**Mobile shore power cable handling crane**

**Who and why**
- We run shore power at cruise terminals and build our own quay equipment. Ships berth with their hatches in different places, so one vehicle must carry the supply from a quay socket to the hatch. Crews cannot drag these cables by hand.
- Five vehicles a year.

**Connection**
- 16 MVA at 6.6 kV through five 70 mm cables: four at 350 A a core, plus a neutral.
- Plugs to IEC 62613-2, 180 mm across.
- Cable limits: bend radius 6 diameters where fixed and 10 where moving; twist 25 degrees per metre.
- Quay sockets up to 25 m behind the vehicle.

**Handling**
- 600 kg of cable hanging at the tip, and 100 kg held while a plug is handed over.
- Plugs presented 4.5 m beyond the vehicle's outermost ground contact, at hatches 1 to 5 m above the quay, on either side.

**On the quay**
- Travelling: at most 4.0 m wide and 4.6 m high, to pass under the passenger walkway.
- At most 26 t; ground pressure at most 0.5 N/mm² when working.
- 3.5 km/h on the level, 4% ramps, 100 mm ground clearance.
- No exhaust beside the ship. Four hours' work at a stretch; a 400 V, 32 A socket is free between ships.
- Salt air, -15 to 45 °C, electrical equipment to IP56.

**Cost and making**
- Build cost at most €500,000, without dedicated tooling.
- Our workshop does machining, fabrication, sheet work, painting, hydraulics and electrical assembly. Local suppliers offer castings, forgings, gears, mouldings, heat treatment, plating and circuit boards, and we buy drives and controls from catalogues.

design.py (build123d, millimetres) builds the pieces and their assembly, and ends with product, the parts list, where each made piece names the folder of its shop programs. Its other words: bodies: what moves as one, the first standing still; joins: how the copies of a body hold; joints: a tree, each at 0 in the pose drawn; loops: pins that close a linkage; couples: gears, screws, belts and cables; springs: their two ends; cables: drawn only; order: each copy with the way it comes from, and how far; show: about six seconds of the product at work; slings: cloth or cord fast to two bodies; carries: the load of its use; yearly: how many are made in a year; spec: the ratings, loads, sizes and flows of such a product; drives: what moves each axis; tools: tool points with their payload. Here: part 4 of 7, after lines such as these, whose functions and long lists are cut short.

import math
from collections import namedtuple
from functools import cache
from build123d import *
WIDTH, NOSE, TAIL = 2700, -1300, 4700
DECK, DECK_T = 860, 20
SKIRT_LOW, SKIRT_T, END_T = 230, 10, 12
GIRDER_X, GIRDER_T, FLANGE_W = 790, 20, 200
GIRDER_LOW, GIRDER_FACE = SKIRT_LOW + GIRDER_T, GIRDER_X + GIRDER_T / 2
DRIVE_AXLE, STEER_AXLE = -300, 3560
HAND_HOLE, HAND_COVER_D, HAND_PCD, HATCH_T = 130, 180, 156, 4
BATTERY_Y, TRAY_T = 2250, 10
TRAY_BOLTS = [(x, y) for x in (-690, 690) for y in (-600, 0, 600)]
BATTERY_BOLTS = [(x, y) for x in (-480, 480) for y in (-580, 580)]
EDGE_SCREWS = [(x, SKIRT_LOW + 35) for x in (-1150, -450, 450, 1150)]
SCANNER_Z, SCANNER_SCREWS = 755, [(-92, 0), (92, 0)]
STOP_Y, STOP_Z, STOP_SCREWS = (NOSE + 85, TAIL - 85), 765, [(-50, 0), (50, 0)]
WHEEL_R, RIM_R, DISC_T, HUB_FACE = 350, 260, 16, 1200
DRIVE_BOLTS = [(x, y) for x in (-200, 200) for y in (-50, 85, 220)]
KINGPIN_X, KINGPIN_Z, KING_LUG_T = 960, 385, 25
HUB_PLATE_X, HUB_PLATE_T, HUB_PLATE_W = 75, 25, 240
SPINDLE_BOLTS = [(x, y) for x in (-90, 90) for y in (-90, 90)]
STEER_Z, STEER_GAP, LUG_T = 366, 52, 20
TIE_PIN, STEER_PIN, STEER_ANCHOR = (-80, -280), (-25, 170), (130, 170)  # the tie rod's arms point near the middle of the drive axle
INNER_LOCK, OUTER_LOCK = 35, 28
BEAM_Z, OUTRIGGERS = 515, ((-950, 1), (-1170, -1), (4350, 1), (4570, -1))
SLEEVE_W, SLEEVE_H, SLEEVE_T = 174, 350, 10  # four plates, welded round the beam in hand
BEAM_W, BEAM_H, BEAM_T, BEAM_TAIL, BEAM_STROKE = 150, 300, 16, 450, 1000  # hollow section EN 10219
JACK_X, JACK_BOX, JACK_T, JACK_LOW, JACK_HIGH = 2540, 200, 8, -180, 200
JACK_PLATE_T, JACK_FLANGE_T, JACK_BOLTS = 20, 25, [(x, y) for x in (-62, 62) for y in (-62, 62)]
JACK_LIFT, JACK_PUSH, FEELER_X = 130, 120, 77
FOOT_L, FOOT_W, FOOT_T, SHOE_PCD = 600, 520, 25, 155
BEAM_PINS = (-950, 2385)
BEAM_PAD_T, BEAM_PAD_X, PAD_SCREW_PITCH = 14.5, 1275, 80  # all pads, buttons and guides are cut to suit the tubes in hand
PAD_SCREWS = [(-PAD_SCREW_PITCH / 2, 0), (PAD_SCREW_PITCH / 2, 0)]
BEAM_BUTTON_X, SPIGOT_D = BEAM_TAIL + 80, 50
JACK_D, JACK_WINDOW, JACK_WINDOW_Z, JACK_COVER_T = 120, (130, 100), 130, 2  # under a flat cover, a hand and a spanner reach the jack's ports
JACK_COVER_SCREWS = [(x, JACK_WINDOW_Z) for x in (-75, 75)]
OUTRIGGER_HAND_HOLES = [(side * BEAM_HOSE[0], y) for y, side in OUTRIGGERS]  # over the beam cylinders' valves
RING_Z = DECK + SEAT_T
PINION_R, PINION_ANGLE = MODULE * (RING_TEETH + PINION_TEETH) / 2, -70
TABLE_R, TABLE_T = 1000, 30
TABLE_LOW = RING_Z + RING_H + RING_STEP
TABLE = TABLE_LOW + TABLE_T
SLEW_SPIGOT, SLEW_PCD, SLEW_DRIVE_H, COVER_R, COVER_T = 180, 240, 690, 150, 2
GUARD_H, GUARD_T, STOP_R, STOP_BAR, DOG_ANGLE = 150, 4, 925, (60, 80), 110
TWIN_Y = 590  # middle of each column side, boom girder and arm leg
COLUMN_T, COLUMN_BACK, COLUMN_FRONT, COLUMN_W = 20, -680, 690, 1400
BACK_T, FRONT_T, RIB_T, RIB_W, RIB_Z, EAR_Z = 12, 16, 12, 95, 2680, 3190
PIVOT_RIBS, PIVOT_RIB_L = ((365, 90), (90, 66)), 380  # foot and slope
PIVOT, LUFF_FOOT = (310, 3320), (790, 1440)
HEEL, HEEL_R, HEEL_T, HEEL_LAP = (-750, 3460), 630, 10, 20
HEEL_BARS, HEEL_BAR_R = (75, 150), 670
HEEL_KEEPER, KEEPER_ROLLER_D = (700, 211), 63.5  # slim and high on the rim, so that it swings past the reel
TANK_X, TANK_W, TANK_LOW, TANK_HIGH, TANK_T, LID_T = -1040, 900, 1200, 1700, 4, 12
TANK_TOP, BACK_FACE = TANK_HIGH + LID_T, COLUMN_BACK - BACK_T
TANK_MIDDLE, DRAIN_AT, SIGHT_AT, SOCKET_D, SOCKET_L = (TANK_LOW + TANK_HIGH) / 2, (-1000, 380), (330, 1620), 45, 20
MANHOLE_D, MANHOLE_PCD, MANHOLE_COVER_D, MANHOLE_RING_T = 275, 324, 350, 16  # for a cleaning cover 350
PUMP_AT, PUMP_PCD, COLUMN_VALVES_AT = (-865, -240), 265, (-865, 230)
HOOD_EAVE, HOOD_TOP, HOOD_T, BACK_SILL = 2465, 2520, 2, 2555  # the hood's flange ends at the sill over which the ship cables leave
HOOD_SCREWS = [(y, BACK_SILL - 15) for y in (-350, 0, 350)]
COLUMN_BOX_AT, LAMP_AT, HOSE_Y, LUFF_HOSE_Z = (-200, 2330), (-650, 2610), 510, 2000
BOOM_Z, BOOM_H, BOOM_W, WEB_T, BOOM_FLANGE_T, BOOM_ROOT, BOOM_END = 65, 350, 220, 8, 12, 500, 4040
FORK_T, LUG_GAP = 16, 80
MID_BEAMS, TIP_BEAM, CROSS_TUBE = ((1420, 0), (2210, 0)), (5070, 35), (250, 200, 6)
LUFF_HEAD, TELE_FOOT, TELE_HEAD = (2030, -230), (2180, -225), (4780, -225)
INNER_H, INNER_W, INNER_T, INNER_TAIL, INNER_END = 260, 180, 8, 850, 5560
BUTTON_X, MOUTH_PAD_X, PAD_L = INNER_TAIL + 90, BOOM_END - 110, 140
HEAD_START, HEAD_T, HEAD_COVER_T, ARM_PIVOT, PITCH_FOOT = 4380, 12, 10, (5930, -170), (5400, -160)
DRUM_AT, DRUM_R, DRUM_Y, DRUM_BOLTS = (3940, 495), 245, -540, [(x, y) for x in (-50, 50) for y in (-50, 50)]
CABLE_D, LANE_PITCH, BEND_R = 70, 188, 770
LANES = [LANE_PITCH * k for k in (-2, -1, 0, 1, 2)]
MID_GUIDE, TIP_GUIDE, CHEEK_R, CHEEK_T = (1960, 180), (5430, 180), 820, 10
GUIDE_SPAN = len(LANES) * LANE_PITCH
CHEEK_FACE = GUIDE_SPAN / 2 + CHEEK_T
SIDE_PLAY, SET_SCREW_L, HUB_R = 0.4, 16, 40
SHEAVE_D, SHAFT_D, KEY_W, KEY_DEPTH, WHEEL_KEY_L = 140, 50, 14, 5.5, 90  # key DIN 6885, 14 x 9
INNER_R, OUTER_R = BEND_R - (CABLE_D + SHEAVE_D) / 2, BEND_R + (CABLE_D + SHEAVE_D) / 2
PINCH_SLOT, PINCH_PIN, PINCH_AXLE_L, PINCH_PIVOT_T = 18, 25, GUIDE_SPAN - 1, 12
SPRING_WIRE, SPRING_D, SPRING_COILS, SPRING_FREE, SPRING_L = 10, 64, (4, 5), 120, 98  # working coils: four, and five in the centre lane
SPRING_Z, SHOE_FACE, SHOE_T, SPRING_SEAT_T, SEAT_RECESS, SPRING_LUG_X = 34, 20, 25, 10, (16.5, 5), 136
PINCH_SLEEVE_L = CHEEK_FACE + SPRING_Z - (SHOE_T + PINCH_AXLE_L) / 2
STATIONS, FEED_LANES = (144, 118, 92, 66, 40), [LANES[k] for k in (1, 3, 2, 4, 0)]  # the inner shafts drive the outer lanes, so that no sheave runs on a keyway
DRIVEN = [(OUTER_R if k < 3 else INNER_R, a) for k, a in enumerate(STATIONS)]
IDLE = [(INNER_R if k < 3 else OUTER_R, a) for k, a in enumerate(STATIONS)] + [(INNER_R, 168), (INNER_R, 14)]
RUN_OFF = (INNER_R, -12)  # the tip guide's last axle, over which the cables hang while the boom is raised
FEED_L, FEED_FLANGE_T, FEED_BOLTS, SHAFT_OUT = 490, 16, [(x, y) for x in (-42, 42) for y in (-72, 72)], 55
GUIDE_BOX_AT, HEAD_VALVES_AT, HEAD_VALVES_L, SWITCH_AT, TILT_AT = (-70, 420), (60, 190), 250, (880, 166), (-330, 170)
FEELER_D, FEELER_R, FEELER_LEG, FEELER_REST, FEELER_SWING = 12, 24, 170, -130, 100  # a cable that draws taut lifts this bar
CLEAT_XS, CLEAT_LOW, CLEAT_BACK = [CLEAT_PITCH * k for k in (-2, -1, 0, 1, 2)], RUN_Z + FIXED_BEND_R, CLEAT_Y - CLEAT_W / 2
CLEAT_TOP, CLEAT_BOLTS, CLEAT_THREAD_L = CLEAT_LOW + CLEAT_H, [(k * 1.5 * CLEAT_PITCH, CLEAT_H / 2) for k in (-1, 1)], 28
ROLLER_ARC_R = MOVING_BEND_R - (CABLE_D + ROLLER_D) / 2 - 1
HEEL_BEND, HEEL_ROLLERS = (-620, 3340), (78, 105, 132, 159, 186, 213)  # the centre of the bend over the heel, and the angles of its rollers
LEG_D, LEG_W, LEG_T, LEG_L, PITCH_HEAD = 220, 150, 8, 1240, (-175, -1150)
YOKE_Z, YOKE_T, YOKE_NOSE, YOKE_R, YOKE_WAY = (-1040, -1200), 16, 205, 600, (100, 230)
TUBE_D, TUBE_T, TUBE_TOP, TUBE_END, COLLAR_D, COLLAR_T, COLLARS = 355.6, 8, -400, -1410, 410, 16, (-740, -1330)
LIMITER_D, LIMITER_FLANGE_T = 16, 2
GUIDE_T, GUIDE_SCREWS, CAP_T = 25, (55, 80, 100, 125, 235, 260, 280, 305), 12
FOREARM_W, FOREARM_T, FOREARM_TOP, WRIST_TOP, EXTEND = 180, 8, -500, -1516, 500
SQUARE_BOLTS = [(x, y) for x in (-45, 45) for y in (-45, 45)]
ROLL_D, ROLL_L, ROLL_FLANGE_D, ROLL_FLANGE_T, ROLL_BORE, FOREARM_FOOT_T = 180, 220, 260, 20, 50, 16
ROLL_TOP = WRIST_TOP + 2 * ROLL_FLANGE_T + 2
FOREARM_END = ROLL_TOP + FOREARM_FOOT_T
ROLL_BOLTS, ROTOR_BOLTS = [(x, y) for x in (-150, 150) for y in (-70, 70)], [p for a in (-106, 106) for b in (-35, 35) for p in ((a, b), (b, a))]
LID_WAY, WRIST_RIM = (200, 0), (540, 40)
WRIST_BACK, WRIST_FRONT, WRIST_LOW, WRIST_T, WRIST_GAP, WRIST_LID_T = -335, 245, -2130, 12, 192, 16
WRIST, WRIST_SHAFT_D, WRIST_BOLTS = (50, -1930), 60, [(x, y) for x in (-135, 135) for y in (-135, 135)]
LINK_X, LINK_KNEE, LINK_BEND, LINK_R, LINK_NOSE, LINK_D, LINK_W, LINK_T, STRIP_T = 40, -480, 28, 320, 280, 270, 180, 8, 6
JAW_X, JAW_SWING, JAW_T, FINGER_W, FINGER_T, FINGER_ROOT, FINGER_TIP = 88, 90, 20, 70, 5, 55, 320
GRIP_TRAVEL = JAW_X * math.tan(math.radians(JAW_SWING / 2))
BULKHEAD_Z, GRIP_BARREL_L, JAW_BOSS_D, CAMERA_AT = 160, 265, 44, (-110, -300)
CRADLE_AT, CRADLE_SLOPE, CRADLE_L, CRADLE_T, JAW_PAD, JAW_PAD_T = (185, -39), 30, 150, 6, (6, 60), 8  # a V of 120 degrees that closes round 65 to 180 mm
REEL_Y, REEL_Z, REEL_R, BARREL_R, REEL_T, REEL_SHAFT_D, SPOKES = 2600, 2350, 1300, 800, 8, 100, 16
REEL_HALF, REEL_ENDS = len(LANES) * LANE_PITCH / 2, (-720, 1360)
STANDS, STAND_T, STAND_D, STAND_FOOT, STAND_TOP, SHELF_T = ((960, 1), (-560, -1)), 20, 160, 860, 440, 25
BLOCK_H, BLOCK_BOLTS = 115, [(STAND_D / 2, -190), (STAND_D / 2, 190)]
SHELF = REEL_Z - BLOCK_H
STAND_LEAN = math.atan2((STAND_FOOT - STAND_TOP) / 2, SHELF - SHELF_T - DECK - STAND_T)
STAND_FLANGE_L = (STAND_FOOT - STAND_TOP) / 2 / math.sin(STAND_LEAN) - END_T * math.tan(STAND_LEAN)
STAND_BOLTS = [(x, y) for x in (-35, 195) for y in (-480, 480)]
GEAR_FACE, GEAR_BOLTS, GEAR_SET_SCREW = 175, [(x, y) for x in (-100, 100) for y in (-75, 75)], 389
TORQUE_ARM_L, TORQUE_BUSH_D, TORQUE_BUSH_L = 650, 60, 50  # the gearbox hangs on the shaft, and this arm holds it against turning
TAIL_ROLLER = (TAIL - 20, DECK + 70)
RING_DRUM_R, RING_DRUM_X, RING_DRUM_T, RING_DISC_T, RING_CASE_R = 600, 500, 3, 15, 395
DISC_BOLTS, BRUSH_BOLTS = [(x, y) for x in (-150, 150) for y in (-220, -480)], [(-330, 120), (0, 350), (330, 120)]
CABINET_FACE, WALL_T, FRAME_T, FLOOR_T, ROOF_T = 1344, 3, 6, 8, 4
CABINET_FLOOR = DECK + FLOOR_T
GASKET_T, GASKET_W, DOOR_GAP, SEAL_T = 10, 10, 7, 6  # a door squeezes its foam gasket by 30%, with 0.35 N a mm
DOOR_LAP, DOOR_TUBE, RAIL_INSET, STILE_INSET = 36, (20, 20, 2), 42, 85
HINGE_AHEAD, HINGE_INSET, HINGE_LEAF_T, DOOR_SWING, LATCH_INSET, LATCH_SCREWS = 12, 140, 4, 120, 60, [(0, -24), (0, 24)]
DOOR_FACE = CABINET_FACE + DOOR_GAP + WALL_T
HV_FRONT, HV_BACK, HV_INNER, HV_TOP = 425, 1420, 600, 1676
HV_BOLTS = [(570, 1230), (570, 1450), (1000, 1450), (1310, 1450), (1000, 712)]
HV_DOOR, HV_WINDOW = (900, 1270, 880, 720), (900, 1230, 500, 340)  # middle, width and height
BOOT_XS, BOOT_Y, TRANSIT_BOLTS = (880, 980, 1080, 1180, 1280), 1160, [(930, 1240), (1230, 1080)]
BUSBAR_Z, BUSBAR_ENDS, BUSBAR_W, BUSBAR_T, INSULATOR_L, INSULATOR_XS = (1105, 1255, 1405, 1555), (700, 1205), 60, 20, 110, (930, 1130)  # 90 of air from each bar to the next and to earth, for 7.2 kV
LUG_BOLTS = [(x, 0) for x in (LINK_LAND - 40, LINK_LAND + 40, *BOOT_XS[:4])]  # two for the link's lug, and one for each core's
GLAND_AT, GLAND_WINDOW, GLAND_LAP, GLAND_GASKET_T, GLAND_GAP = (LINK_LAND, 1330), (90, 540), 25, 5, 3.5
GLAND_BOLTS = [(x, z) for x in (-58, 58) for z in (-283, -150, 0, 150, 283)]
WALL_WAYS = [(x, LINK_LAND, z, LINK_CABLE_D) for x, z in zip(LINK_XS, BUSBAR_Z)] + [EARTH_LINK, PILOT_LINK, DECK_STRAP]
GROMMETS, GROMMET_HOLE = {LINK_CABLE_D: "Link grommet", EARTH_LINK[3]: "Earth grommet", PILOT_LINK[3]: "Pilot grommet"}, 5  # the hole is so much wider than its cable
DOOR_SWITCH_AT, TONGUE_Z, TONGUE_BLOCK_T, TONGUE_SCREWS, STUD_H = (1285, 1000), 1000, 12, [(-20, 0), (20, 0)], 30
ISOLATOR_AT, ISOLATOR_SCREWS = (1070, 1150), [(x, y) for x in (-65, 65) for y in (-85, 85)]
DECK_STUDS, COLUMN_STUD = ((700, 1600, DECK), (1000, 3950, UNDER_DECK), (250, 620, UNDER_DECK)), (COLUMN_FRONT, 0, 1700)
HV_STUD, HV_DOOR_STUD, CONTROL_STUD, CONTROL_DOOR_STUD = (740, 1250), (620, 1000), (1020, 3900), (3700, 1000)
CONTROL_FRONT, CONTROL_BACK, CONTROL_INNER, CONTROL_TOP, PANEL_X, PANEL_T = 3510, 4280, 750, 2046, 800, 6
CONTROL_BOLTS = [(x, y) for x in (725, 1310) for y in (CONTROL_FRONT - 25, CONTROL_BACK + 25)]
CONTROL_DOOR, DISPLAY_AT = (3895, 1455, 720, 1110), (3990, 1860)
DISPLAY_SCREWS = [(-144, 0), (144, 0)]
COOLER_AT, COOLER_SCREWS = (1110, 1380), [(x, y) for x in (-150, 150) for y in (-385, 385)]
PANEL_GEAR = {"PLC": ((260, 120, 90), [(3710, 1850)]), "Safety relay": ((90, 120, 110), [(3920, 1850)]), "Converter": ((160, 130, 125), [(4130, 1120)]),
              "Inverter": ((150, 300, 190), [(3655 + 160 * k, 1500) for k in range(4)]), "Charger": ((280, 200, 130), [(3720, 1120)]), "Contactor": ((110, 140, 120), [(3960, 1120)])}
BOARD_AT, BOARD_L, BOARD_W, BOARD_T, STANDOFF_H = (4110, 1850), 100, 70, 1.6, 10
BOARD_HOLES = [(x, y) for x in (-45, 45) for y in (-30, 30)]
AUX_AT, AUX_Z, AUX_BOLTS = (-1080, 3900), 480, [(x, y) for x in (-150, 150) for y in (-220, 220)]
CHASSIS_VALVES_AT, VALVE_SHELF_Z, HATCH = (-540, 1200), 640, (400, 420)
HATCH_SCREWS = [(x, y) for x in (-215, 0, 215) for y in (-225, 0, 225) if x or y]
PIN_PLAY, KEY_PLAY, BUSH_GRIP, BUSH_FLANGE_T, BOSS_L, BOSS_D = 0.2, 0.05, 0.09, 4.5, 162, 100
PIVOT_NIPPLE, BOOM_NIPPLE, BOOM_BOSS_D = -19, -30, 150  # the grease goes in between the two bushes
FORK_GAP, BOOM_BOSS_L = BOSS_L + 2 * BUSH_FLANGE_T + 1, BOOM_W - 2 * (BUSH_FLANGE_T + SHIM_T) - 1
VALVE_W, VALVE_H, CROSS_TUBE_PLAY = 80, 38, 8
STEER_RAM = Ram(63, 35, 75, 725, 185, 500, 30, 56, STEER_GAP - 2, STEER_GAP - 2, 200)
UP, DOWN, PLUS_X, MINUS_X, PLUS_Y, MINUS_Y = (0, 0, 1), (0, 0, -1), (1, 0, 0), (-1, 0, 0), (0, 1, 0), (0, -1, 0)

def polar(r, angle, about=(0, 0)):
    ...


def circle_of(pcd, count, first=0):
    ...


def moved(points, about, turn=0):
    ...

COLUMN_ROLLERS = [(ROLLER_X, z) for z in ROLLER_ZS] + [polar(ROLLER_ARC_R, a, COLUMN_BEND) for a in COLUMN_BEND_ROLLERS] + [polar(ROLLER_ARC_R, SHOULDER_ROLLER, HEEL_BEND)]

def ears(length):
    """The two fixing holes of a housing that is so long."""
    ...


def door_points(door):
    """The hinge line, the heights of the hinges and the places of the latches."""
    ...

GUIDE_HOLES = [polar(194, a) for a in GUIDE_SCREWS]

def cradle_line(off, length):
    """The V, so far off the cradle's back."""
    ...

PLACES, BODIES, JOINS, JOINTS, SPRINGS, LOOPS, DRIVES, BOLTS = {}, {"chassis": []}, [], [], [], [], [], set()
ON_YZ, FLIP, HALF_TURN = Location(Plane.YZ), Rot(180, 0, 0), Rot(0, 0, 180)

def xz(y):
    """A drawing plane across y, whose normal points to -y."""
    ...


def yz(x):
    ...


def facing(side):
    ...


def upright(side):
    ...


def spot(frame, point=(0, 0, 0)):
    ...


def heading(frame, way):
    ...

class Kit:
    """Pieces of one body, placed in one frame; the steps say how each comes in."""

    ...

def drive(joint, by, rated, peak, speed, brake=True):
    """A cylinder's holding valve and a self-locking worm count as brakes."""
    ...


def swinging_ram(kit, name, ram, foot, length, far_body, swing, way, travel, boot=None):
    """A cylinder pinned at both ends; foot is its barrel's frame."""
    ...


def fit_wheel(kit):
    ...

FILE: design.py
def fit_running_gear(kit):
    axle = kit.at(Pos(0, STEER_AXLE, STEER_Z))
    foot, head = Pos(*STEER_ANCHOR), Pos(KINGPIN_X + STEER_PIN[0], STEER_PIN[1])
    ram = swinging_ram(axle, "steering", STEER_RAM, foot * Rot(90, 0, 0), head.position.X - foot.position.X, "right knuckle", (-5, 5), PLUS_X, 1300)
    drive("steering", ram, 5500, 8000, 10, brake=False)
    axle.pin("Steering pin", foot, 30, STEER_GAP + 2 * LUG_T, PLUS_Y)
    for name, s in (("right", 1), ("left", -1)):
        hub = kit.at(Pos(s * HUB_FACE, DRIVE_AXLE, WHEEL_R) * facing(s) * ON_YZ)
        drive(f"{name} drive wheel", hub.unit("Wheel drive", "Drive hub", f"{name} drive wheel", travel=1000), 3400, 6800, 180)
        hub.bolt(20, 50, DRIVE_BOLTS, GIRDER_FACE - HUB_FACE + 30)
        hub.joint(f"{name} drive wheel", axis=(0, 0, -s))
        fit_wheel(hub.at(body=f"{name} drive wheel"))

        king = Pos(s * KINGPIN_X, STEER_AXLE, 0)
        knuckle = kit.aside(king, f"{name} knuckle")
        seat = knuckle.put("Pivot boss", Pos(0, 0, KINGPIN_Z))
        arms = [knuckle.put("Steering arm", Pos(0, 0, STEER_Z + k * (STEER_GAP + LUG_T) / 2) * Rot(0, 90 - 90 * s, 0), (0, 0, k), weld=seat) for k in (-1, 1)]
        knuckle.put("Hub plate", facing(s) * yz(HUB_PLATE_X + HUB_PLATE_T / 2) * Pos(0, WHEEL_R), (s, 0, 0), weld=arms)
        knuckle.bushes("Pivot bush", Pos(0, 0, KINGPIN_Z), BOSS_L, seat)
        hub = knuckle.at(facing(s) * yz(HUB_FACE - KINGPIN_X) * Pos(0, WHEEL_R))
        hub.unit("Spindle", "Idler hub", f"{name} steered wheel")
        hub.bolt(16, 45, SPINDLE_BOLTS, KINGPIN_X + HUB_PLATE_X - HUB_FACE, -1)
        hub.joint(f"{name} steered wheel", axis=(0, 0, -s))
        kit.take(knuckle, f"{name} knuckle", (s, 0, 0), 600)
        kit.pin("Kingpin", king * Pos(0, 0, KINGPIN_Z) * facing(-s), 50, FORK_GAP + 2 * KING_LUG_T, then=lambda x, y: (-700, 0, 200))
        kit.joint(knuckle.body, at=king * Pos(0, 0, KINGPIN_Z), span=(-INNER_LOCK, OUTER_LOCK) if s > 0 else (-OUTER_LOCK - 1, INNER_LOCK + 1), name="steering" if s > 0 else None)
    axle.at(body="right knuckle").pin("Steering pin", head, 30, STEER_GAP + 2 * LUG_T)
    axle.at(body="tie rod").put("Tie rod", Pos(0, TIE_PIN[1]) * ON_YZ, PLUS_X, 2400)
    for name, s in (("right", 1), ("left", -1)):
        eye, knuckle = Pos(s * (KINGPIN_X + TIE_PIN[0]), TIE_PIN[1]), axle.at(body=f"{name} knuckle")
        knuckle.pin("Steering pin", eye, 30, STEER_GAP + 2 * LUG_T)
        if s > 0:
            knuckle.joint("tie rod", at=eye, span=(-OUTER_LOCK - 5, INNER_LOCK + 5))
        else:
            knuckle.loop("tie rod", eye)
        fit_wheel(kit.at(Pos(s * HUB_FACE, STEER_AXLE, WHEEL_R) * facing(s) * ON_YZ, f"{name} steered wheel"))


def fit_outrigger(kit, n):
    beam, jack = kit.aside(body=f"beam {n}"), f"jack {n}"
    tube = beam.put("Outrigger beam")
    post = beam.at(Pos(JACK_X, 0, 0))
    box = post.put("Jack housing", way=PLUS_X, weld=tube)
    post.put("Jack cap", Pos(0, 0, JACK_HIGH + 5), weld=box)
    post.put("Jack plate", Pos(0, 0, JACK_LOW - JACK_PLATE_T / 2), DOWN, weld=box)
    floor = post.at(Pos(0, 0, -BEAM_Z), jack)
    ram = [post.place("Jack barrel", Pos(0, 0, JACK_LOW - JACK_PLATE_T)), floor.place("Jack rod")]
    shoe = floor.place("Jack shoe")
    post.step(ram + [shoe], DOWN, 500)
    post.bolt(16, 45, JACK_BOLTS, JACK_LOW - JACK_PLATE_T - JACK_FLANGE_T, -1)
    side = post.at(HALF_TURN * xz(-JACK_BOX / 2))
    side.put("Jack cover", Pos(0, 0, JACK_COVER_T / 2), travel=30)
    side.bolt(6, 10, JACK_COVER_SCREWS, JACK_COVER_T)
    floor.put("Foot plate", Pos(0, 0, FOOT_T / 2), DOWN)
    floor.bolt(12, 50, circle_of(SHOE_PCD, 4, 45), FOOT_T + 30, singly=True)
    post.joint(jack, "slide", DOWN, span=(-JACK_LIFT, JACK_PUSH))
    drive(jack, ram, 110000, 125000, 20)
    foot, head, lying = *(Pos(x, 0, 0) for x in BEAM_PINS), Pos(0, 0, -CROSS_TUBE_PLAY / 2) * Rot(90, 0, 0)
    drive(beam.body, beam.at(body=kit.body).unit("Beam barrel", "Beam rod", beam.body, foot * lying, head * lying, MINUS_X, 2100), 15000, 19500, 50)  # its port valve lets it push with 63 bar, a quarter of its buckling load
    beam.pin("Beam pin", head, 30, BEAM_H)
    for end in (-1, 1):
        beam.at(upright(end)).put("Beam button", Pos(BEAM_BUTTON_X, 0, BEAM_H / 2), travel=30)
    kit.take(beam, f"outrigger {n}", PLUS_X, WIDTH)
    kit.pin("Sleeve pin", foot, 30, SLEEVE_H)
    for end in (-1, 1):
        mouth = kit.at(upright(end) * Pos(BEAM_PAD_X, 0, SLEEVE_H / 2))
        mouth.put("Beam pad", Pos(0, 0, -SLEEVE_T) * FLIP, PLUS_X)
        mouth.bolt(8, 20, PAD_SCREWS)
    kit.joint(beam.body, "slide", PLUS_X, Pos(BEAM_PAD_X, 0, 0), (-BEAM_STROKE, 0))


def fit_chassis_electrics(kit):
    bay = kit.at(Pos(*CHASSIS_VALVES_AT))
    bay.put("Chassis valves", Pos(0, 0, VALVE_SHELF_Z))
    bay.bolt(10, 30, ears(304), VALVE_SHELF_Z + 16)
    bay.put("Deck hatch", Pos(0, 0, DECK + HATCH_T / 2), travel=50)
    bay.bolt(8, 16, HATCH_SCREWS, DECK + HATCH_T)
    kit.hand_hole_covers(OUTRIGGER_HAND_HOLES, DECK)
    cleat = kit.at(Pos(0, CLEAT_BACK, CLEAT_LOW) * HALF_TURN * xz(0))
    cleat.put("Cable cleat", way=PLUS_Y)
    cleat.bolt(12, 40, CLEAT_BOLTS, -GIRDER_T, -1)
    pack = kit.aside(Pos(0, BATTERY_Y, SKIRT_LOW))
    pack.put("Battery tray", Pos(0, 0, -TRAY_T / 2))
    pack.put("Battery")
    pack.bolt(12, 30, BATTERY_BOLTS, -TRAY_T, -1)
    kit.take(pack, "battery pack", DOWN, 500)
    kit.at(Pos(0, BATTERY_Y, SKIRT_LOW)).bolt(12, 30, TRAY_BOLTS, -TRAY_T, -1)
    for y, s in ((NOSE, 1), (TAIL, -1)):
        end = kit.at(Pos(0, y, 0) * facing(s))
        end.put("Safety edge", Pos(0, 0, SKIRT_LOW), DOWN, 100)
        end.at(xz(0)).bolt(10, 30, EDGE_SCREWS)
        face = end.at(xz(0) * Pos(0, SCANNER_Z))
        face.put("Distance sensor")
        face.bolt(8, 20, SCANNER_SCREWS, 10)
    for s in (1, -1):
        for y in STOP_Y:
            face = kit.at(Pos(s * WIDTH / 2, y, STOP_Z) * facing(s) * ON_YZ)
            face.unit("Stop station", "Stop button", kit.body, travel=50)
            face.bolt(6, 16, STOP_SCREWS, 8)


def fit_reel(kit):
    for x, s in STANDS:
        stand = kit.aside(Pos(x, REEL_Y, 0) * facing(s))
        foot = stand.put("Stand foot", Pos(0, 0, DECK + STAND_T / 2))
        web = stand.put("Stand web", yz(END_T / 2), weld=foot)
        sides = [stand.put("Stand flange", Pos(STAND_D / 2, k * STAND_FOOT / 2, DECK + STAND_T) * Rot(90 + k * math.degrees(STAND_LEAN), 0, 0) * Pos(0, STAND_FLANGE_L / 2, -k * END_T / 2), weld=[foot, web]) for k in (-1, 1)]
        stand.put("Stand shelf", Pos(0, 0, SHELF - SHELF_T / 2), weld=[web, *sides])
        if s > 0:
            stand.put("Torque bracket", yz(GEAR_FACE - STAND_T - TORQUE_BUSH_L / 2) * Pos(0, REEL_Z - TORQUE_ARM_L), PLUS_X, weld=sides)
        kit.take(stand, f"reel stand {x}", travel=100)
        kit.at(stand.frame).bolt(20, 40, STAND_BOLTS, DECK + STAND_T)
    axis = Pos(0, REEL_Y, REEL_Z)
    rotor = kit.aside(axis, "reel")
    across, fixed = rotor.at(ON_YZ), rotor.at(ON_YZ, kit.body)
    barrel = across.put("Reel barrel")
    for x in LANES[:-1]:
        across.put("Reel divider", Pos(0, 0, x + LANE_PITCH / 2), travel=1000, weld=barrel)
    flanges = [across.put("Reel flange", Pos(0, 0, s * REEL_HALF), (0, 0, s), weld=barrel) for s in (-1, 1)]
    hubs = [across.put("Reel hub", Pos(0, 0, s * REEL_HALF), (0, 0, s), weld=flange) for s, flange in zip((-1, 1), flanges)]
    rotor.put("Reel shaft", way=PLUS_X, travel=2000, weld=hubs)
    rings = [rotor.place("Slip ring stack"), fixed.place("Brush gear")]
    rotor.step(rings, PLUS_X, 900)
    across.set_screw(REEL_SHAFT_D, RING_DRUM_X + 30)
    cover = fixed.aside()
    back = cover.put("Slip ring disc", Pos(0, 0, STANDS[0][0] - RING_DISC_T / 2))
    drum = cover.put("Slip ring drum", way=DOWN, weld=back)
    for x, _, _, d in WALL_WAYS[:-1]:
        cover.put(GROMMETS[d], Pos(0, -RING_DRUM_R, x) * Rot(-90, 0, 0), MINUS_Y, 30, press=drum)
    fixed.take(cover, "slip ring cover", UP, 900)
    fixed.bolt(12, 35, BRUSH_BOLTS, STANDS[0][0])
    for x, s in STANDS:
        fixed.unit("Pillow block", "Pillow block ring", "reel", Pos(0, 0, x + s * STAND_D / 2), way=(0, 0, s), travel=400)
        across.set_screw(REEL_SHAFT_D, x + s * STAND_D / 2 + 67)
    kit.take(rotor, "shore reel", travel=1600)
    for x, s in STANDS:
        kit.at(Pos(x, REEL_Y, 0) * facing(s)).bolt(20, 60, BLOCK_BOLTS, SHELF + 35)
    kit.at(axis * ON_YZ).bolt(12, 25, DISC_BOLTS, STANDS[0][0] + END_T)
    gear = kit.aside(axis * Pos(STANDS[0][0], 0, 0))
    drive("reel", gear.unit("Reel gear motor", "Reel gear output", "reel"), 6000, 9500, 30)
    stay = gear.at(yz(GEAR_FACE - STAND_T / 2))
    stay.put("Torque bush", Pos(0, -TORQUE_ARM_L), travel=60, press=stay.put("Torque arm", way=DOWN))
    stay.bolt(16, 45, GEAR_BOLTS, -STAND_T / 2, -1)
    kit.take(gear, "reel drive", PLUS_X, 300)
    kit.at(stay.frame).bolt(20, 70, [(0, -TORQUE_ARM_L)], TORQUE_BUSH_L / 2)
    kit.at(gear.frame * ON_YZ, "reel").set_screw(REEL_SHAFT_D, GEAR_SET_SCREW)
    gear.joint("reel", axis=PLUS_X)
    tail = kit.at(ON_YZ)
    tail.put("Tail roller", Pos(*TAIL_ROLLER), PLUS_Y)
    for end in (-1, 1):
        tail.bolt(12, 30, [TAIL_ROLLER], end * CHEEK_FACE, end)
    for x in LANES:
        kit.steps.append({"put": [across.place("Shore cable coil", Pos(0, 0, x))], "in_place": "wound"})
    aux = kit.at(Pos(*AUX_AT, DECK))
    pair = aux.unit("Aux reel stand", "Aux reel drum", "aux reel", moving_at=Pos(0, 0, AUX_Z) * ON_YZ, travel=50)
    aux.bolt(12, 30, AUX_BOLTS, 12)
    aux.joint("aux reel", axis=PLUS_X, at=Pos(0, 0, AUX_Z), holds_by=pair)  # its spring holds it against the cable


def weld_cabinet(kit, name, top, stud):
    floor = kit.put(f"{name} cabinet floor", Pos(0, 0, DECK + FLOOR_T / 2))
    kit.earth(Pos(*stud, CABINET_FLOOR), floor)
    wall = kit.put(f"{name} cabinet wall", weld=floor)
    frame = kit.put(f"{name} cabinet frame", yz(CABINET_FACE - FRAME_T / 2), PLUS_X, weld=[floor, wall])
    if name == "Control":
        kit.put("Mounting panel", yz(PANEL_X), travel=1300, weld=[floor, wall])
    kit.put(f"{name} cabinet roof", Pos(0, 0, top + ROOF_T / 2), weld=[wall, frame])
    return floor, wall, frame


def build_door(face, name, size, stud):
    """A sheet with a frame of tubes behind it, and two latches."""
    y, z, w, h = size
    door, inset, deep = face.aside(body=f"{name.lower()} door"), DOOR_TUBE[0] / 2, -WALL_T - DOOR_TUBE[0] / 2
    sheet = door.put(f"{name} cabinet door", Pos(0, 0, -WALL_T / 2))
    rails = [door.put(f"{name} door rail", Pos(y, z + k * (h / 2 - RAIL_INSET - inset), deep) * Rot(0, 90, 0), DOWN, weld=sheet) for k in (-1, 1)]
    for k in (-1, 1):
        door.put(f"{name} door stile", Pos(y + k * (w / 2 - STILE_INSET - inset), z, deep) * Rot(90, 0, 0), DOWN, weld=[sheet, *rails])
    door.earth(Pos(*stud, -WALL_T) * FLIP, sheet)
    for n, at in enumerate(door_points(size)[2], 1):
        seat, latch = door.at(Pos(*at)), f"{name.lower()} latch {n}"
        pair = seat.unit("Latch housing", "Latch handle", latch, travel=40)
        seat.bolt(6, 10, LATCH_SCREWS, -WALL_T, -1)
        cam = seat.at(Pos(0, 0, -WALL_T - DOOR_GAP - FRAME_T), latch)
        cam.put("Latch cam", way=DOWN, travel=20)
        cam.bolt(6, 12, [(0, 0)], -4, -1)
        seat.joint(latch, span=(0, 90), holds_by=pair)
    return door, sheet

def hang_door(kit, door, size, sheet, frame):
    line, heights, _ = door_points(size)
    latches = [door.body.replace("door", f"latch {n}") for n in (1, 2)]
    kit.take(door, door.body, PLUS_X, 100, before=(2, -25, 0))  # its cams hook behind the frame, and hold it while the hinges are welded on
    kit.steps[-1]["turn"] = {"at": spot(kit.frame, (CABINET_FACE - FRAME_T, size[0] + size[2] / 2 - DOOR_LAP, size[1])), "axis": heading(kit.frame, UP), "angle": 6}
    for z in heights:
        post, leaf = kit.unit("Hinge post", "Hinge leaf", door.body, Pos(DOOR_FACE, line, z), way=PLUS_X, travel=50)
        JOINS.extend([[post, frame, "weld"], [leaf, sheet, "weld"]])
    kit.put(f"{door.body.capitalize()} gasket", yz(CABINET_FACE + GASKET_T / 2), PLUS_Y, size[2], before=(100, 0, 0), glue=frame)  # with the door open, once the hinges' welds are cold and painted
    kit.steps[-1]["aside"] = {copy: [size[2] / 2, 0, 0] for body in (door.body, *latches) for copy in BODIES[body]}
    kit.joint(door.body, axis=DOWN, at=Pos(DOOR_FACE, line, size[1]), span=(0, DOOR_SWING), holds_by="hand", after=dict.fromkeys(latches, 90))


def fit_cabinets(kit):
    box = kit.aside()
    _, shell, frame = weld_cabinet(box, "Terminal", HV_TOP, HV_STUD)
    for _, x, z, d in WALL_WAYS[len(BUSBAR_Z):]:
        box.put(GROMMETS[d], xz(HV_BACK + WALL_T / 2) * Pos(x, z), PLUS_Y, 30, press=shell)
    gland = box.at(xz(HV_BACK + WALL_T / 2) * Pos(*GLAND_AT) * FLIP)
    gland.put("Gland gasket", Pos(0, 0, GLAND_GASKET_T / 2), travel=30, glue=shell)
    plate = gland.put("Gland plate", Pos(0, 0, GLAND_GAP + WALL_T / 2) * FLIP, travel=30)
    gland.bolt(6, 16, GLAND_BOLTS, GLAND_GAP + WALL_T)
    gland.nuts(6, GLAND_BOLTS, -WALL_T, -1, then=lambda x, y: (750, -y, -400))
    for z in BUSBAR_Z:
        gland.put("Link grommet", Pos(0, GLAND_AT[1] - z, GLAND_GAP + WALL_T) * FLIP, travel=30, press=plate)
    switch = box.at(Pos(*DOOR_SWITCH_AT, CABINET_FLOOR))
    switch.put("Door switch", way=PLUS_X, before=(0, 0, 150))
    switch.bolt(6, 16, ears(60), 10, then=lambda x, y: (0, 0, 300))
    box.put("Cable transit", Pos(0, 0, CABINET_FLOOR), PLUS_X, 700, before=(0, 0, 150))
    box.bolt(6, 16, TRANSIT_BOLTS, CABINET_FLOOR + 10, then=lambda x, y: (0, 0, 300))
    wall, posts = box.at(xz(HV_BACK - WALL_T / 2)), [(x, z) for z in BUSBAR_Z for x in INSULATOR_XS]
    wall.step([wall.place("Insulator", Pos(*p)) for p in posts], PLUS_X, 600, before=(0, 0, 200))
    wall.bolt(10, 20, posts, -WALL_T, -1)
    for n, z in enumerate(BUSBAR_Z, 1):
        bar = wall.aside(Pos(0, z, INSULATOR_L + BUSBAR_T / 2))
        bar.put("Busbar")
        bar.bolt(12, 40, LUG_BOLTS, BUSBAR_T / 2)
        bar.nuts(12, LUG_BOLTS, -BUSBAR_T / 2, -1)
        wall.take(bar, f"busbar {n}", PLUS_X, 800, before=(0, 0, 60))
    wall.bolt(10, 40, posts, INSULATOR_L + BUSBAR_T, then=lambda x, z: (1500 - x, HV_DOOR[1] - z, 300))
    kit.take(box, "terminal cabinet", travel=100)
    kit.bolt(12, 25, HV_BOLTS, CABINET_FLOOR)
    face = kit.at(yz(DOOR_FACE))
    door, sheet = build_door(face, "Terminal", HV_DOOR, HV_DOOR_STUD)
    tongue = door.at(Pos(DOOR_SWITCH_AT[1], TONGUE_Z, -WALL_T) * FLIP)
    tongue.put("Tongue block", Pos(0, 0, TONGUE_BLOCK_T / 2), travel=40, weld=sheet)
    JOINS.append([door.unit("Window gasket", "Window pane", door.body, Pos(*HV_WINDOW[:2]))[0], sheet, "glue"])
    tongue.put("Switch tongue", Pos(0, 0, TONGUE_BLOCK_T), travel=40)
    tongue.bolt(6, 12, TONGUE_SCREWS, TONGUE_BLOCK_T + 3)
    hang_door(kit, door, HV_DOOR, sheet, frame)

    box = kit.aside()
    floor, _, frame = weld_cabinet(box, "Control", CONTROL_TOP, CONTROL_STUD)
    box.put("Floor seal", Pos(0, 0, CABINET_FLOOR + SEAL_T / 2), PLUS_X, 600, before=(0, -100, 150), glue=floor)
    wall = box.at(xz(CONTROL_FRONT - WALL_T / 2) * Pos(*COOLER_AT))
    wall.put("Cabinet cooler")
    wall.bolt(6, 16, COOLER_SCREWS, -WALL_T, -1, then=lambda x, y: (0, 0, -200))
    wall = box.at(xz(CONTROL_BACK + WALL_T / 2) * Pos(*ISOLATOR_AT) * FLIP)
    wall.unit("Isolator", "Isolator handle", kit.body, travel=50)
    wall.bolt(6, 16, ISOLATOR_SCREWS, -WALL_T, -1, then=lambda x, y: (500, 0, -300))
    panel = box.at(yz(PANEL_X + PANEL_T / 2))
    for piece, (size, spots) in PANEL_GEAR.items():
        panel.step([panel.place(piece, Pos(*p)) for p in spots], UP, 600)
        panel.bolt(6, 16, [p for at in spots for p in moved(ears(size[1]), at)], 10)
    board = panel.at(Pos(*BOARD_AT))
    board.step([board.place("Standoff", Pos(*p)) for p in BOARD_HOLES], UP, 20)
    board.put("Interlock board", Pos(0, 0, STANDOFF_H), travel=600)
    board.step([board.place("Board screw", Pos(*p, STANDOFF_H + BOARD_T)) for p in BOARD_HOLES], UP, 20)
    kit.take(box, "control cabinet", travel=100)
    kit.bolt(12, 25, CONTROL_BOLTS, CABINET_FLOOR)
    door, sheet = build_door(face, "Control", CONTROL_DOOR, CONTROL_DOOR_STUD)
    door.put("Display", Pos(*DISPLAY_AT))
    door.bolt(6, 10, moved(DISPLAY_SCREWS, DISPLAY_AT), -WALL_T, -1)
    hang_door(kit, door, CONTROL_DOOR, sheet, frame)


def build_column(kit):
    table = kit.put("Turntable", Pos(0, 0, TABLE - TABLE_T / 2))
    kit.put("Table ring", Pos(0, 0, TABLE_LOW) * FLIP * Rot(0, 0, 5), DOWN, weld=table)
    kit.put("Gear guard", Pos(0, 0, TABLE_LOW - GUARD_H), DOWN, weld=table)
    kit.put("Slew dog", Rot(0, 0, DOG_ANGLE) * Pos(STOP_R, 0, DECK + 10), DOWN, weld=table)
    sides = {s: kit.put("Column side", xz(s * TWIN_Y), weld=table) for s in (-1, 1)}
    back = kit.put("Column back", yz(COLUMN_BACK - BACK_T / 2), MINUS_X, weld=[table, *sides.values()])
    front = kit.put("Column front", yz(COLUMN_FRONT + FRONT_T / 2), PLUS_X, weld=[table, *sides.values()])
    kit.earth(Pos(*COLUMN_STUD) * Rot(0, -90, 0), front)
    cheeks = []
    for s, side in sides.items():
        out, y = (0, s, 0), s * (TWIN_Y + (COLUMN_T + RIB_W) / 2)
        belt = kit.put("Column rib", Pos((COLUMN_BACK + COLUMN_FRONT) / 2, y, RIB_Z), out, weld=[side, back, front])
        for x, angle in PIVOT_RIBS:
            lift = RIB_T / 2 * (1 + math.cos(math.radians(angle)))
            kit.put("Pivot rib", Pos(x, y, RIB_Z + lift) * Rot(0, -angle, 0) * Pos(PIVOT_RIB_L / 2, 0, 0), out, weld=[side, belt])
        seat = kit.put("Boom boss", xz(s * TWIN_Y) * Pos(*PIVOT), out, weld=side)
        kit.bushes("Boom bush", xz(s * TWIN_Y) * Pos(*PIVOT), BOOM_BOSS_L, seat, BOOM_BOSS_D, BOOM_NIPPLE)
        for k in (-1, 1):
            kit.put("Column lug", xz(s * TWIN_Y + k * (LUG_GAP + LUG_T) / 2), PLUS_X, weld=front)
        cheeks.append(kit.put("Heel cheek", xz(s * (TWIN_Y + (COLUMN_T + HEEL_T) / 2)) * Pos(*HEEL), out, weld=side))
    for angle in HEEL_BARS:
        kit.put("Heel bar", xz(0) * Pos(*polar(HEEL_BAR_R, angle, HEEL)), weld=cheeks)
    wall = kit.put("Tank wall", way=MINUS_X, weld=back)
    floor = kit.put("Tank floor", Pos(0, 0, TANK_LOW - FLOOR_T / 2), MINUS_X, weld=[back, wall])
    kit.put("Tank lid", Pos(0, 0, TANK_TOP - LID_T / 2), MINUS_X, weld=[back, wall])
    behind = kit.at(Pos(TANK_X - TANK_T / 2, 0, 0) * HALF_TURN * ON_YZ)
    manhole = behind.at(Pos(0, TANK_MIDDLE))
    manhole.put("Tank ring", Pos(0, 0, MANHOLE_RING_T / 2), weld=wall)
    for port, plate, piece in ((kit.at(Pos(*DRAIN_AT, TANK_LOW - FLOOR_T) * FLIP), floor, "Drain plug"), (behind.at(Pos(-SIGHT_AT[0], SIGHT_AT[1])), wall, "Sight glass")):
        port.put("Tank socket", Pos(0, 0, SOCKET_L / 2), travel=30, weld=plate)
        port.put(piece, Pos(0, 0, SOCKET_L), travel=20)
    manhole.put("Cleaning cover", Pos(0, 0, MANHOLE_RING_T))
    manhole.bolt(10, 25, circle_of(MANHOLE_PCD, 6), MANHOLE_RING_T + 10)

    across = kit.at(xz(0))
    rollers = [polar(ROLLER_ARC_R, a, HEEL_BEND) for a in HEEL_ROLLERS] + [polar(*HEEL_KEEPER, HEEL)]
    for p in sorted(COLUMN_ROLLERS, key=lambda p: p[1]):
        across.put("Column roller", Pos(*p), (*polar(1, 80), 0), 2200)  # they go in past the upper bar
    for p, angle in zip(rollers, (*HEEL_ROLLERS, HEEL_KEEPER[1])):
        across.put("Heel roller" if p != rollers[-1] else "Keeper roller", Pos(*p), (*polar(1, angle), 0), 250)
    for end in (-1, 1):
        across.bolt(12, 40, COLUMN_ROLLERS, end * (TWIN_Y + COLUMN_T / 2), end)
        across.bolt(12, 30, rollers, end * (TWIN_Y + COLUMN_T / 2 + HEEL_T), end)
    for piece, at, bolts in (("Pump unit", PUMP_AT, (12, 40, circle_of(PUMP_PCD, 4, 45), 28)), ("Column valves", COLUMN_VALVES_AT, (10, 30, ears(304), 16))):
        lid = kit.at(Pos(*at, TANK_TOP))
        lid.put(piece, way=MINUS_X, travel=500, before=(0, 0, 440))
        lid.bolt(*bolts, singly=True)
    outside = kit.at(Pos(BACK_FACE, 0, 0) * HALF_TURN * ON_YZ)
    fit_housing(outside, "Junction box", Pos(-COLUMN_BOX_AT[0], COLUMN_BOX_AT[1]) * Rot(0, 0, 90), 240)
    fit_housing(outside, "Work lamp", Pos(-LAMP_AT[0], LAMP_AT[1]), 70)
    hood = kit.aside()
    shell = hood.put("Pump hood", xz(0))
    for s in (-1, 1):
        hood.put("Hood side", xz(s * TANK_W / 2), (0, s, 0), weld=shell)
    kit.take(hood, "pump hood", MINUS_X, 400)
    outside.bolt(8, 12, HOOD_SCREWS, HOOD_T)

    pad = kit.at(Rot(0, 0, PINION_ANGLE) * Pos(PINION_R, 0, 0) * Rot(0, 0, -PINION_ANGLE))
    shaft = Pos(0, 0, RING_Z + 10) * Rot(0, 0, PINION_ANGLE + 180)
    drive("slew", pad.unit("Slew drive", "Slew drive shaft", "slew pinion", Pos(0, 0, TABLE), shaft), 26000, 40000, 2.5)
    pad.bolt(16, 50, circle_of(SLEW_PCD, 8), TABLE + 25, then=lambda x, y: (x, 0, 800))
    pad.joint("slew pinion", at=shaft)
    pinion = pad.at(shaft, "slew pinion")
    pinion.put("Slew pinion", way=DOWN, travel=150)
    pinion.put("Pinion cap", Pos(0, 0, -6), DOWN, 50)
    pinion.bolt(16, 45, [(0, 0)], -12, -1)
    cover = pad.aside(Pos(0, 0, TABLE))
    cover.put("Drive cover lid", Pos(0, 0, SLEW_DRIVE_H + 2), weld=cover.put("Drive cover"))
    pad.take(cover, "drive cover", travel=SLEW_DRIVE_H + 20)
    pad.bolt(12, 25, [(0, 0)], TABLE + SLEW_DRIVE_H + 4)


def fit_housing(kit, piece, at, length):
    kit.put(piece, at, travel=100)
    kit.at(at).bolt(6, 20, ears(length), 10)


def fit_pinch(kit, name, r, angle, lane, cheeks):
    """The spring is at the end that is nearer to the lane; its jack screw is set to the spring's fitted length."""
    side = 1 if lane < 0 else -1
    seat = kit.at(Pos(*polar(r, angle)) * Rot(0, 0, angle + 180 * (r < BEND_R)) * upright(side))
    rocker, line = seat.aside(body=name), yz(0) * Pos(0, CHEEK_FACE + SPRING_Z)
    seat.put("Spring lug", Pos(SPRING_LUG_X + LUG_T / 2, 0, 0) * line, weld=cheeks[-side])
    rocker.put("Pinch axle")
    if r > BEND_R:
        collar = rocker.at(Pos(0, 0, abs(lane) - LANE_PITCH / 2 - 9))
        collar.put("Shaft collar", travel=GUIDE_SPAN)
        collar.set_screw(SHAFT_D, 0)
    for z in LANES if r < BEND_R else [abs(lane)]:
        rocker.put("Sheave", Pos(0, 0, z), travel=GUIDE_SPAN)
    kit.take(rocker, name, (*polar(1, angle), 0), 500)
    rocker = seat.at(body=name)
    rocker.put("Pinch pivot", Pos(0, 0, -(PINCH_AXLE_L + PINCH_PIVOT_T) / 2), DOWN, 30)
    rocker.bolt(16, 40, [(0, 0)], -PINCH_AXLE_L / 2 - PINCH_PIVOT_T, -1)
    rocker.put("Pinch sleeve", Pos(0, 0, (PINCH_AXLE_L + PINCH_SLEEVE_L) / 2), travel=40)
    pack, far = seat.aside(line), SHOE_FACE + SPRING_L
    Kit(name, seat.frame, pack.steps).put("Spring shoe", Pos(0, 0, CHEEK_FACE + SPRING_Z))
    SPRINGS.append({"copy": pack.put("Pinch spring" if lane else "Centre pinch spring", Pos(0, 0, SHOE_FACE), travel=30), "from": [name, spot(pack.frame, (0, 0, SHOE_FACE))], "to": [kit.body, spot(pack.frame, (0, 0, far))]})
    pack.put("Spring seat", Pos(0, 0, far), travel=20)
    seat.take(pack, f"{name} spring", travel=80)
    rocker.bolt(16, 80, [(0, 0)], CHEEK_FACE + SPRING_Z + SHOE_T / 2)
    jack = seat.aside(line)
    jack.bolt(16, 60, [(0, 0)], far + SPRING_SEAT_T - SEAT_RECESS[1] + 60)
    jack.put("Nut M16", Pos(0, 0, SPRING_LUG_X + LUG_T), DOWN, 60)
    seat.take(jack, f"{name} jack screw", PLUS_X, 45)
    swing = round(math.degrees(PINCH_SLOT / 2 / (GUIDE_SPAN + 1.5 * CHEEK_T)), 2)  # until the sleeve meets the end of its slot
    seat.joint(name, axis=PLUS_Y, at=Pos(0, 0, CHEEK_T / 2 - CHEEK_FACE), span=(-swing, swing), holds_by="load")


def fit_axles(kit, name, radius, cheeks):
    for n, ((r, angle), lane) in enumerate(zip(IDLE, FEED_LANES), 1):
        if r == radius:
            fit_pinch(kit, f"{name} pinch {n}", r, angle, lane, cheeks)
    for r, angle in IDLE[len(DRIVEN):] + ([RUN_OFF] if name == "tip" else []):
        if r == radius:
            group = kit.aside(Pos(*polar(r, angle)))
            group.put("Guide axle")
            for lane in LANES:
                group.put("Sheave", Pos(0, 0, lane), travel=GUIDE_SPAN)
            kit.take(group, f"{name} axle {angle}", (*polar(1, angle), 0), 500)
            for end in (-1, 1):
                kit.bolt(16, 35, [polar(r, angle)], end * CHEEK_FACE, end)


def fit_guide(kit, name, cheeks):
    """The kit's z runs across the boom, from the middle to the near cheek."""
    fit_axles(kit, name, INNER_R, cheeks)
    for n, ((r, angle), lane) in enumerate(zip(DRIVEN, FEED_LANES), 1):
        feed, keyway = f"{name} feed {n}", HALF_TURN * Rot(0, 90, 0)
        station = kit.at(Pos(*polar(r, angle)) * Rot(0, 0, angle))
        turning = station.at(keyway, feed)
        for x in LANES:
            if x == lane:
                turning.unit("Feed wheel", "Feed tyre", feed, Pos(x, 0, 0), way=DOWN, travel=500)
            elif r < BEND_R:
                turning.put("Sheave", Pos(x, 0, 0) * Rot(0, 90, 0), DOWN, 500)
        turning.at(facing(-1 if lane == LANES[-1] else 1)).put("Inner feed shaft" if r < BEND_R else "Feed shaft", way=PLUS_X, travel=1100)
        turning.put("Set screw", Pos(lane + 78, 0, -SHAFT_D / 2 - SET_SCREW_L) * FLIP, DOWN, 20)
        station.at(FLIP * Pos(0, 0, CHEEK_FACE)).flange_bearing(feed)
        drive(feed, station.unit("Feed motor", "Feed motor output", feed, Pos(0, 0, CHEEK_FACE), keyway, travel=80), 200, 400, 140)
        station.bolt(8, 25, FEED_BOLTS, CHEEK_FACE + FEED_FLANGE_T)
        station.joint(feed, axis=DOWN if r < BEND_R else UP)
    fit_axles(kit, name, OUTER_R, cheeks)
    near = kit.at(Pos(0, 0, CHEEK_FACE))
    fit_housing(near, "Junction box", Pos(*GUIDE_BOX_AT) * Rot(0, 0, 90), 240)
    switch, feeler = near.at(Pos(*polar(*SWITCH_AT))), f"{name} feeler"
    pair = switch.unit("Tension switch", "Switch shaft", feeler, moving_at=Rot(0, 0, FEELER_REST), travel=100)
    switch.bolt(6, 20, ears(100), 10)
    bar = switch.at(Rot(0, 0, FEELER_REST), feeler)
    bar.put("Feeler bar", Pos(0, 0, -CHEEK_FACE), PLUS_X, before=(0, 0, -30))
    bar.set_screw(FEELER_D, -22)
    switch.joint(feeler, axis=DOWN, span=(0, FEELER_SWING), holds_by=pair)


def build_boom(kit):
    cheeks = {-1: kit.put("Middle cheek", xz(-(GUIDE_SPAN + CHEEK_T) / 2) * Pos(*MID_GUIDE))}
    beams = [kit.put("Cross beam", xz(0) * Pos(*p), PLUS_Y, weld=cheeks[-1]) for p in MID_BEAMS]
    cheeks[1] = kit.put("Middle cheek", xz((GUIDE_SPAN + CHEEK_T) / 2) * Pos(*MID_GUIDE), PLUS_Y, weld=beams)
    for s in (-1, 1):
        side, out = kit.at(Pos(0, s * TWIN_Y, 0)), (0, s, 0)
        inner = side.put("Boom web", xz(-s * (BOOM_W - WEB_T) / 2), out, weld=cheeks[s])
        low, top = (side.put("Boom flange", Pos(0, 0, BOOM_Z + k * (BOOM_H - BOOM_FLANGE_T) / 2), out, weld=[inner, cheeks[s]]) for k in (-1, 1))
        outer = side.put("Boom web", xz(s * (BOOM_W - WEB_T) / 2), out, weld=[low, top])
        side.put("Boom end plate", yz(BOOM_ROOT - WEB_T / 2), MINUS_X, weld=[inner, outer, low, top])
        for k, web in ((-s, inner), (s, outer)):
            side.put("Boom fork", xz(k * (BOOM_W + FORK_T) / 2), (0, k, 0), 100, weld=[web, low])
            side.put("Boom lug", xz(k * (LUG_GAP + LUG_T) / 2), DOWN, weld=low)
        if s < 0:
            kit.put("Drum bracket", xz(DRUM_Y) * Pos(*DRUM_AT), weld=top)
    guide = kit.at(xz(0) * Pos(*MID_GUIDE))
    fit_guide(guide, "middle", cheeks)
    fit_housing(guide, "Inclinometer", Pos(*TILT_AT, CHEEK_FACE) * Rot(0, 0, 90), 70)


def build_head(kit):
    cheeks = {-1: kit.put("Tip cheek", xz(-(GUIDE_SPAN + CHEEK_T) / 2) * Pos(*TIP_GUIDE))}
    beam = kit.put("Cross beam", xz(0) * Pos(*TIP_BEAM), PLUS_Y, weld=cheeks[-1])
    cheeks[1] = kit.put("Tip cheek", xz((GUIDE_SPAN + CHEEK_T) / 2) * Pos(*TIP_GUIDE), PLUS_Y, weld=beam)
    for s in (-1, 1):
        side, out = kit.at(Pos(0, s * TWIN_Y, 0)), (0, s, 0)
        packer = kit.put("Head packer", xz(s * (CHEEK_FACE + 4)), out, weld=cheeks[s])
        inner = side.put("Head plate", xz(-s * (INNER_W + HEAD_T) / 2), out, weld=packer)
        tube = side.put("Inner boom", Pos(0, 0, BOOM_Z), out, weld=inner)
        low, top = (side.put("Head cover", Pos(0, 0, BOOM_Z + k * (INNER_H + HEAD_COVER_T) / 2), out, weld=[inner, tube]) for k in (-1, 1))
        side.put("Head plate", xz(s * (INNER_W + HEAD_T) / 2), out, weld=[tube, low, top])
        for piece, eye in (("Telescope lug", TELE_HEAD), ("Pitch lug", PITCH_FOOT)):
            for k in (-1, 1):
                side.put(piece, xz(k * (LUG_GAP + LUG_T) / 2) * Pos(*eye), DOWN, weld=low)
        for turn in range(0, 360, 90):
            side.at(Pos(BUTTON_X, 0, BOOM_Z) * Rot(turn, 0, 0)).put("Boom side button" if turn % 180 else "Boom button", Pos(0, 0, (INNER_W if turn % 180 else INNER_H) / 2), travel=30)
    guide = kit.at(xz(0) * Pos(*TIP_GUIDE))
    fit_guide(guide, "tip", cheeks)
    valves = guide.at(Pos(*HEAD_VALVES_AT, CHEEK_FACE) * Rot(0, 0, 90))
    valves.put("Head valves", travel=100)
    valves.bolt(10, 30, ears(HEAD_VALVES_L + 4), 16)


def build_gripper(kit):
    """The link below the wrist, with its jaws."""
    across = kit.at(xz(0))
    hub = across.put("Link hub")
    plates = [across.put("Link plate", Pos(0, 0, (LINK_T - LINK_W) / 2), DOWN, weld=hub)]
    strips = [across.put(piece, weld=plates) for piece in ("Link front", "Link back")]
    grip = kit.at(GRIPPER)
    bulkhead = grip.put("Link bulkhead", Pos(0, 0, BULKHEAD_Z + CAP_T / 2), MINUS_Y, weld=plates + strips)
    across.put("Link plate", Pos(0, 0, (LINK_W - LINK_T) / 2), weld=[hub, bulkhead, *strips])
    eye = Pos(0, 0, -GRIP_TRAVEL)
    drive("grip", grip.unit("Grip barrel", "Grip rod", "grip", Pos(0, 0, BULKHEAD_Z), eye, DOWN, 500), 12000, 20000, 50)
    grip.bolt(10, 30, SQUARE_BOLTS, BULKHEAD_Z - 18, -1)
    grip.joint("grip", "slide", span=(0, 2 * GRIP_TRAVEL))
    for name, s in (("front jaw", 1), ("back jaw", -1)):
        pivot = facing(s) * Pos(JAW_X, 0, 0) * xz(0)
        jaw = grip.aside(pivot, name)
        finger = jaw.put("Jaw finger")
        jaw.put("Jaw boss", weld=jaw.put("Jaw lever", Pos(0, 0, (FINGER_W + JAW_T) / 2), weld=finger))
        cradle = jaw.put("Jaw cradle", way=MINUS_Y, weld=[jaw.put("Cradle wedge", Pos(0, 0, z), MINUS_Y, weld=finger) for z in (-20, 20)])
        for turn in (0, 180):
            flank = jaw.at(Pos(*cradle_line(CRADLE_T, 0)[1]) * Rot(0, turn, 0) * Rot(0, 0, -CRADLE_SLOPE) * Rot(90, 0, 0))
            flank.put("Jaw pad", Pos(0, 0, JAW_PAD_T / 2), PLUS_Y, CRADLE_L, glue=cradle)
        grip.take(jaw, name, DOWN, 300)
        grip.pin("Jaw pin", Pos(s * JAW_X, 0, 0) * xz(0), 30, LINK_W)
        grip.joint(name, axis=DOWN, at=pivot, span=(-1, JAW_SWING + 1))
        jaw.loop("grip", Pos(-JAW_X, -GRIP_TRAVEL), type="slot", along=heading(jaw.frame, polar(1, JAW_SWING / 2)))
    grip.at(body="grip").pin("Grip pin", eye * xz(0), 30, FINGER_W + 2 * JAW_T)


def bolt_acetal(kit, points):
    kit.step([kit.place("Limiter", Pos(*p)) for p in points], UP, GUIDE_T + 5)
    kit.bolt(10, 40, points, LIMITER_FLANGE_T)


def build_arm(kit):
    sleeve = kit.put("Arm sleeve")
    yokes = [kit.put("Yoke plate", Pos(0, 0, z), travel=900, weld=sleeve) for z in reversed(YOKE_Z)]
    for z in COLLARS:
        kit.put("Sleeve collar", Pos(0, 0, z), UP if z > YOKE_Z[0] else DOWN, 400, weld=sleeve)
    kit.put("Sleeve flange", Pos(0, 0, TUBE_END + COLLAR_T / 2), DOWN, weld=sleeve)
    kit.put("Sleeve cap", Pos(0, 0, TUBE_TOP + CAP_T / 2), weld=sleeve)
    kit.put("Rub ring", Pos(0, 0, TUBE_TOP - 1), PLUS_X, weld=sleeve)
    for z, yoke in zip(reversed(YOKE_Z), yokes):
        kit.put("Rub tube", Pos(0, 0, z), PLUS_X, weld=yoke)
    for s in (-1, 1):
        leg, out = kit.at(Pos(0, s * TWIN_Y, 0)), (0, s, 0)
        inner = leg.put("Leg plate", xz(-s * (LEG_W - LEG_T) / 2), out, weld=yokes)
        strips = [leg.put("Leg strip", yz(k * (LEG_D - LEG_T) / 2), out, weld=inner) for k in (-1, 1)]
        outer = leg.put("Leg plate", xz(s * (LEG_W - LEG_T) / 2), out, weld=strips)
        leg.bushes("Pivot bush", xz(0), BOSS_L, leg.put("Pivot boss", xz(0), out, weld=[inner, outer]))
        for k in (-1, 1):
            leg.put("Leg lug", xz(k * (LUG_GAP + LUG_T) / 2) * Pos(*PITCH_HEAD) * Rot(0, 0, -90), MINUS_X, weld=strips[0])
    camera = kit.at(Pos(*CAMERA_AT, YOKE_Z[0] + YOKE_T / 2))
    camera.put("Camera", way=MINUS_X)
    camera.bolt(6, 20, ears(40), 8)

    forearm = kit.aside(body="forearm")
    tube = forearm.put("Forearm")
    forearm.put("Forearm cap", Pos(0, 0, FOREARM_TOP + CAP_T / 2), weld=tube)
    forearm.put("Forearm foot", Pos(0, 0, FOREARM_END - FOREARM_FOOT_T / 2), DOWN, weld=tube)
    box = forearm.aside(body="wrist box")
    lid = box.put("Wrist lid", Pos(0, 0, WRIST_TOP - WRIST_LID_T / 2))
    plates = [box.put("Wrist plate", xz(s * (WRIST_GAP + WRIST_T) / 2), DOWN, weld=lid) for s in (-1, 1)]
    for x, way in ((WRIST_BACK + LEG_T / 2, MINUS_X), (WRIST_FRONT - LEG_T / 2, PLUS_X)):
        box.put("Wrist wall", yz(x), way, weld=[lid, *plates])
    for s, plate in zip((-1, 1), plates):
        box.put("Wrist rim", xz(s * (WRIST_GAP + 3 * WRIST_T) / 2) * Pos((WRIST_BACK + WRIST_FRONT) / 2, WRIST_LOW + WRIST_RIM[1] / 2 - 2), (0, s, 0), weld=plate)
    drive("roll", box.unit("Roll drive", "Roll rotor", "forearm", Pos(0, 0, WRIST_TOP)), 2000, 2400, 15)
    box.bolt(12, 35, ROLL_BOLTS, WRIST_TOP + ROLL_FLANGE_T)
    forearm.take(box, "wrist box", DOWN, 100)
    forearm.bolt(12, 35, ROTOR_BOLTS, FOREARM_END)
    forearm.joint(box.body, at=Pos(0, 0, WRIST_TOP), span=(-90, 90), name="roll")
    forearm.at(body=kit.body).put("Forearm guide", Pos(0, 0, TUBE_END - GUIDE_T), travel=1100)
    forearm.put("Forearm slider", Pos(0, 0, FOREARM_TOP + CAP_T))
    bolt_acetal(forearm.at(Pos(0, 0, FOREARM_TOP + CAP_T + GUIDE_T)), SQUARE_BOLTS)
    kit.take(forearm, "forearm", DOWN, 1100)
    bolt_acetal(kit.at(Pos(0, 0, TUBE_END - GUIDE_T) * FLIP), GUIDE_HOLES)
    drive("extend", kit.unit("Extension barrel", "Extension rod", "forearm", Pos(0, 0, TUBE_TOP + CAP_T), Pos(0, 0, FOREARM_END), travel=1200), 20000, 31000, 50)
    kit.bolt(10, 30, SQUARE_BOLTS, TUBE_TOP + CAP_T + 18)
    kit.joint("forearm", "slide", DOWN, Pos(0, 0, TUBE_END), (0, EXTEND), "extend")
    kit.at(body="forearm").put("Rod nut", Pos(0, 0, ROLL_TOP) * FLIP, DOWN, 700)

    wrist = kit.at(Pos(WRIST[0], 0, WRIST[1]), box.body)
    link = wrist.aside(body="link")
    build_gripper(link)
    wrist.take(link, "gripper", DOWN, 400)
    across, face = wrist.at(xz(0)), WRIST_GAP / 2 + WRIST_T
    drive("wrist", across.unit("Wrist drive", "Wrist shaft", "link", Pos(0, 0, face), Location(), travel=400), 2000, 2700, 10)
    across.bolt(12, 30, WRIST_BOLTS, face + 18)
    across.at(FLIP * Pos(0, 0, face)).flange_bearing("link")
    across.joint("link", span=(-90, 90), name="wrist")


def between(foot, head, y):
    """The frame and length of a cylinder between two points of a side view."""
    return Pos(foot[0], y, foot[1]) * Rot(0, -math.degrees(math.atan2(head[1] - foot[1], head[0] - foot[0])), 0), math.dist(foot, head)
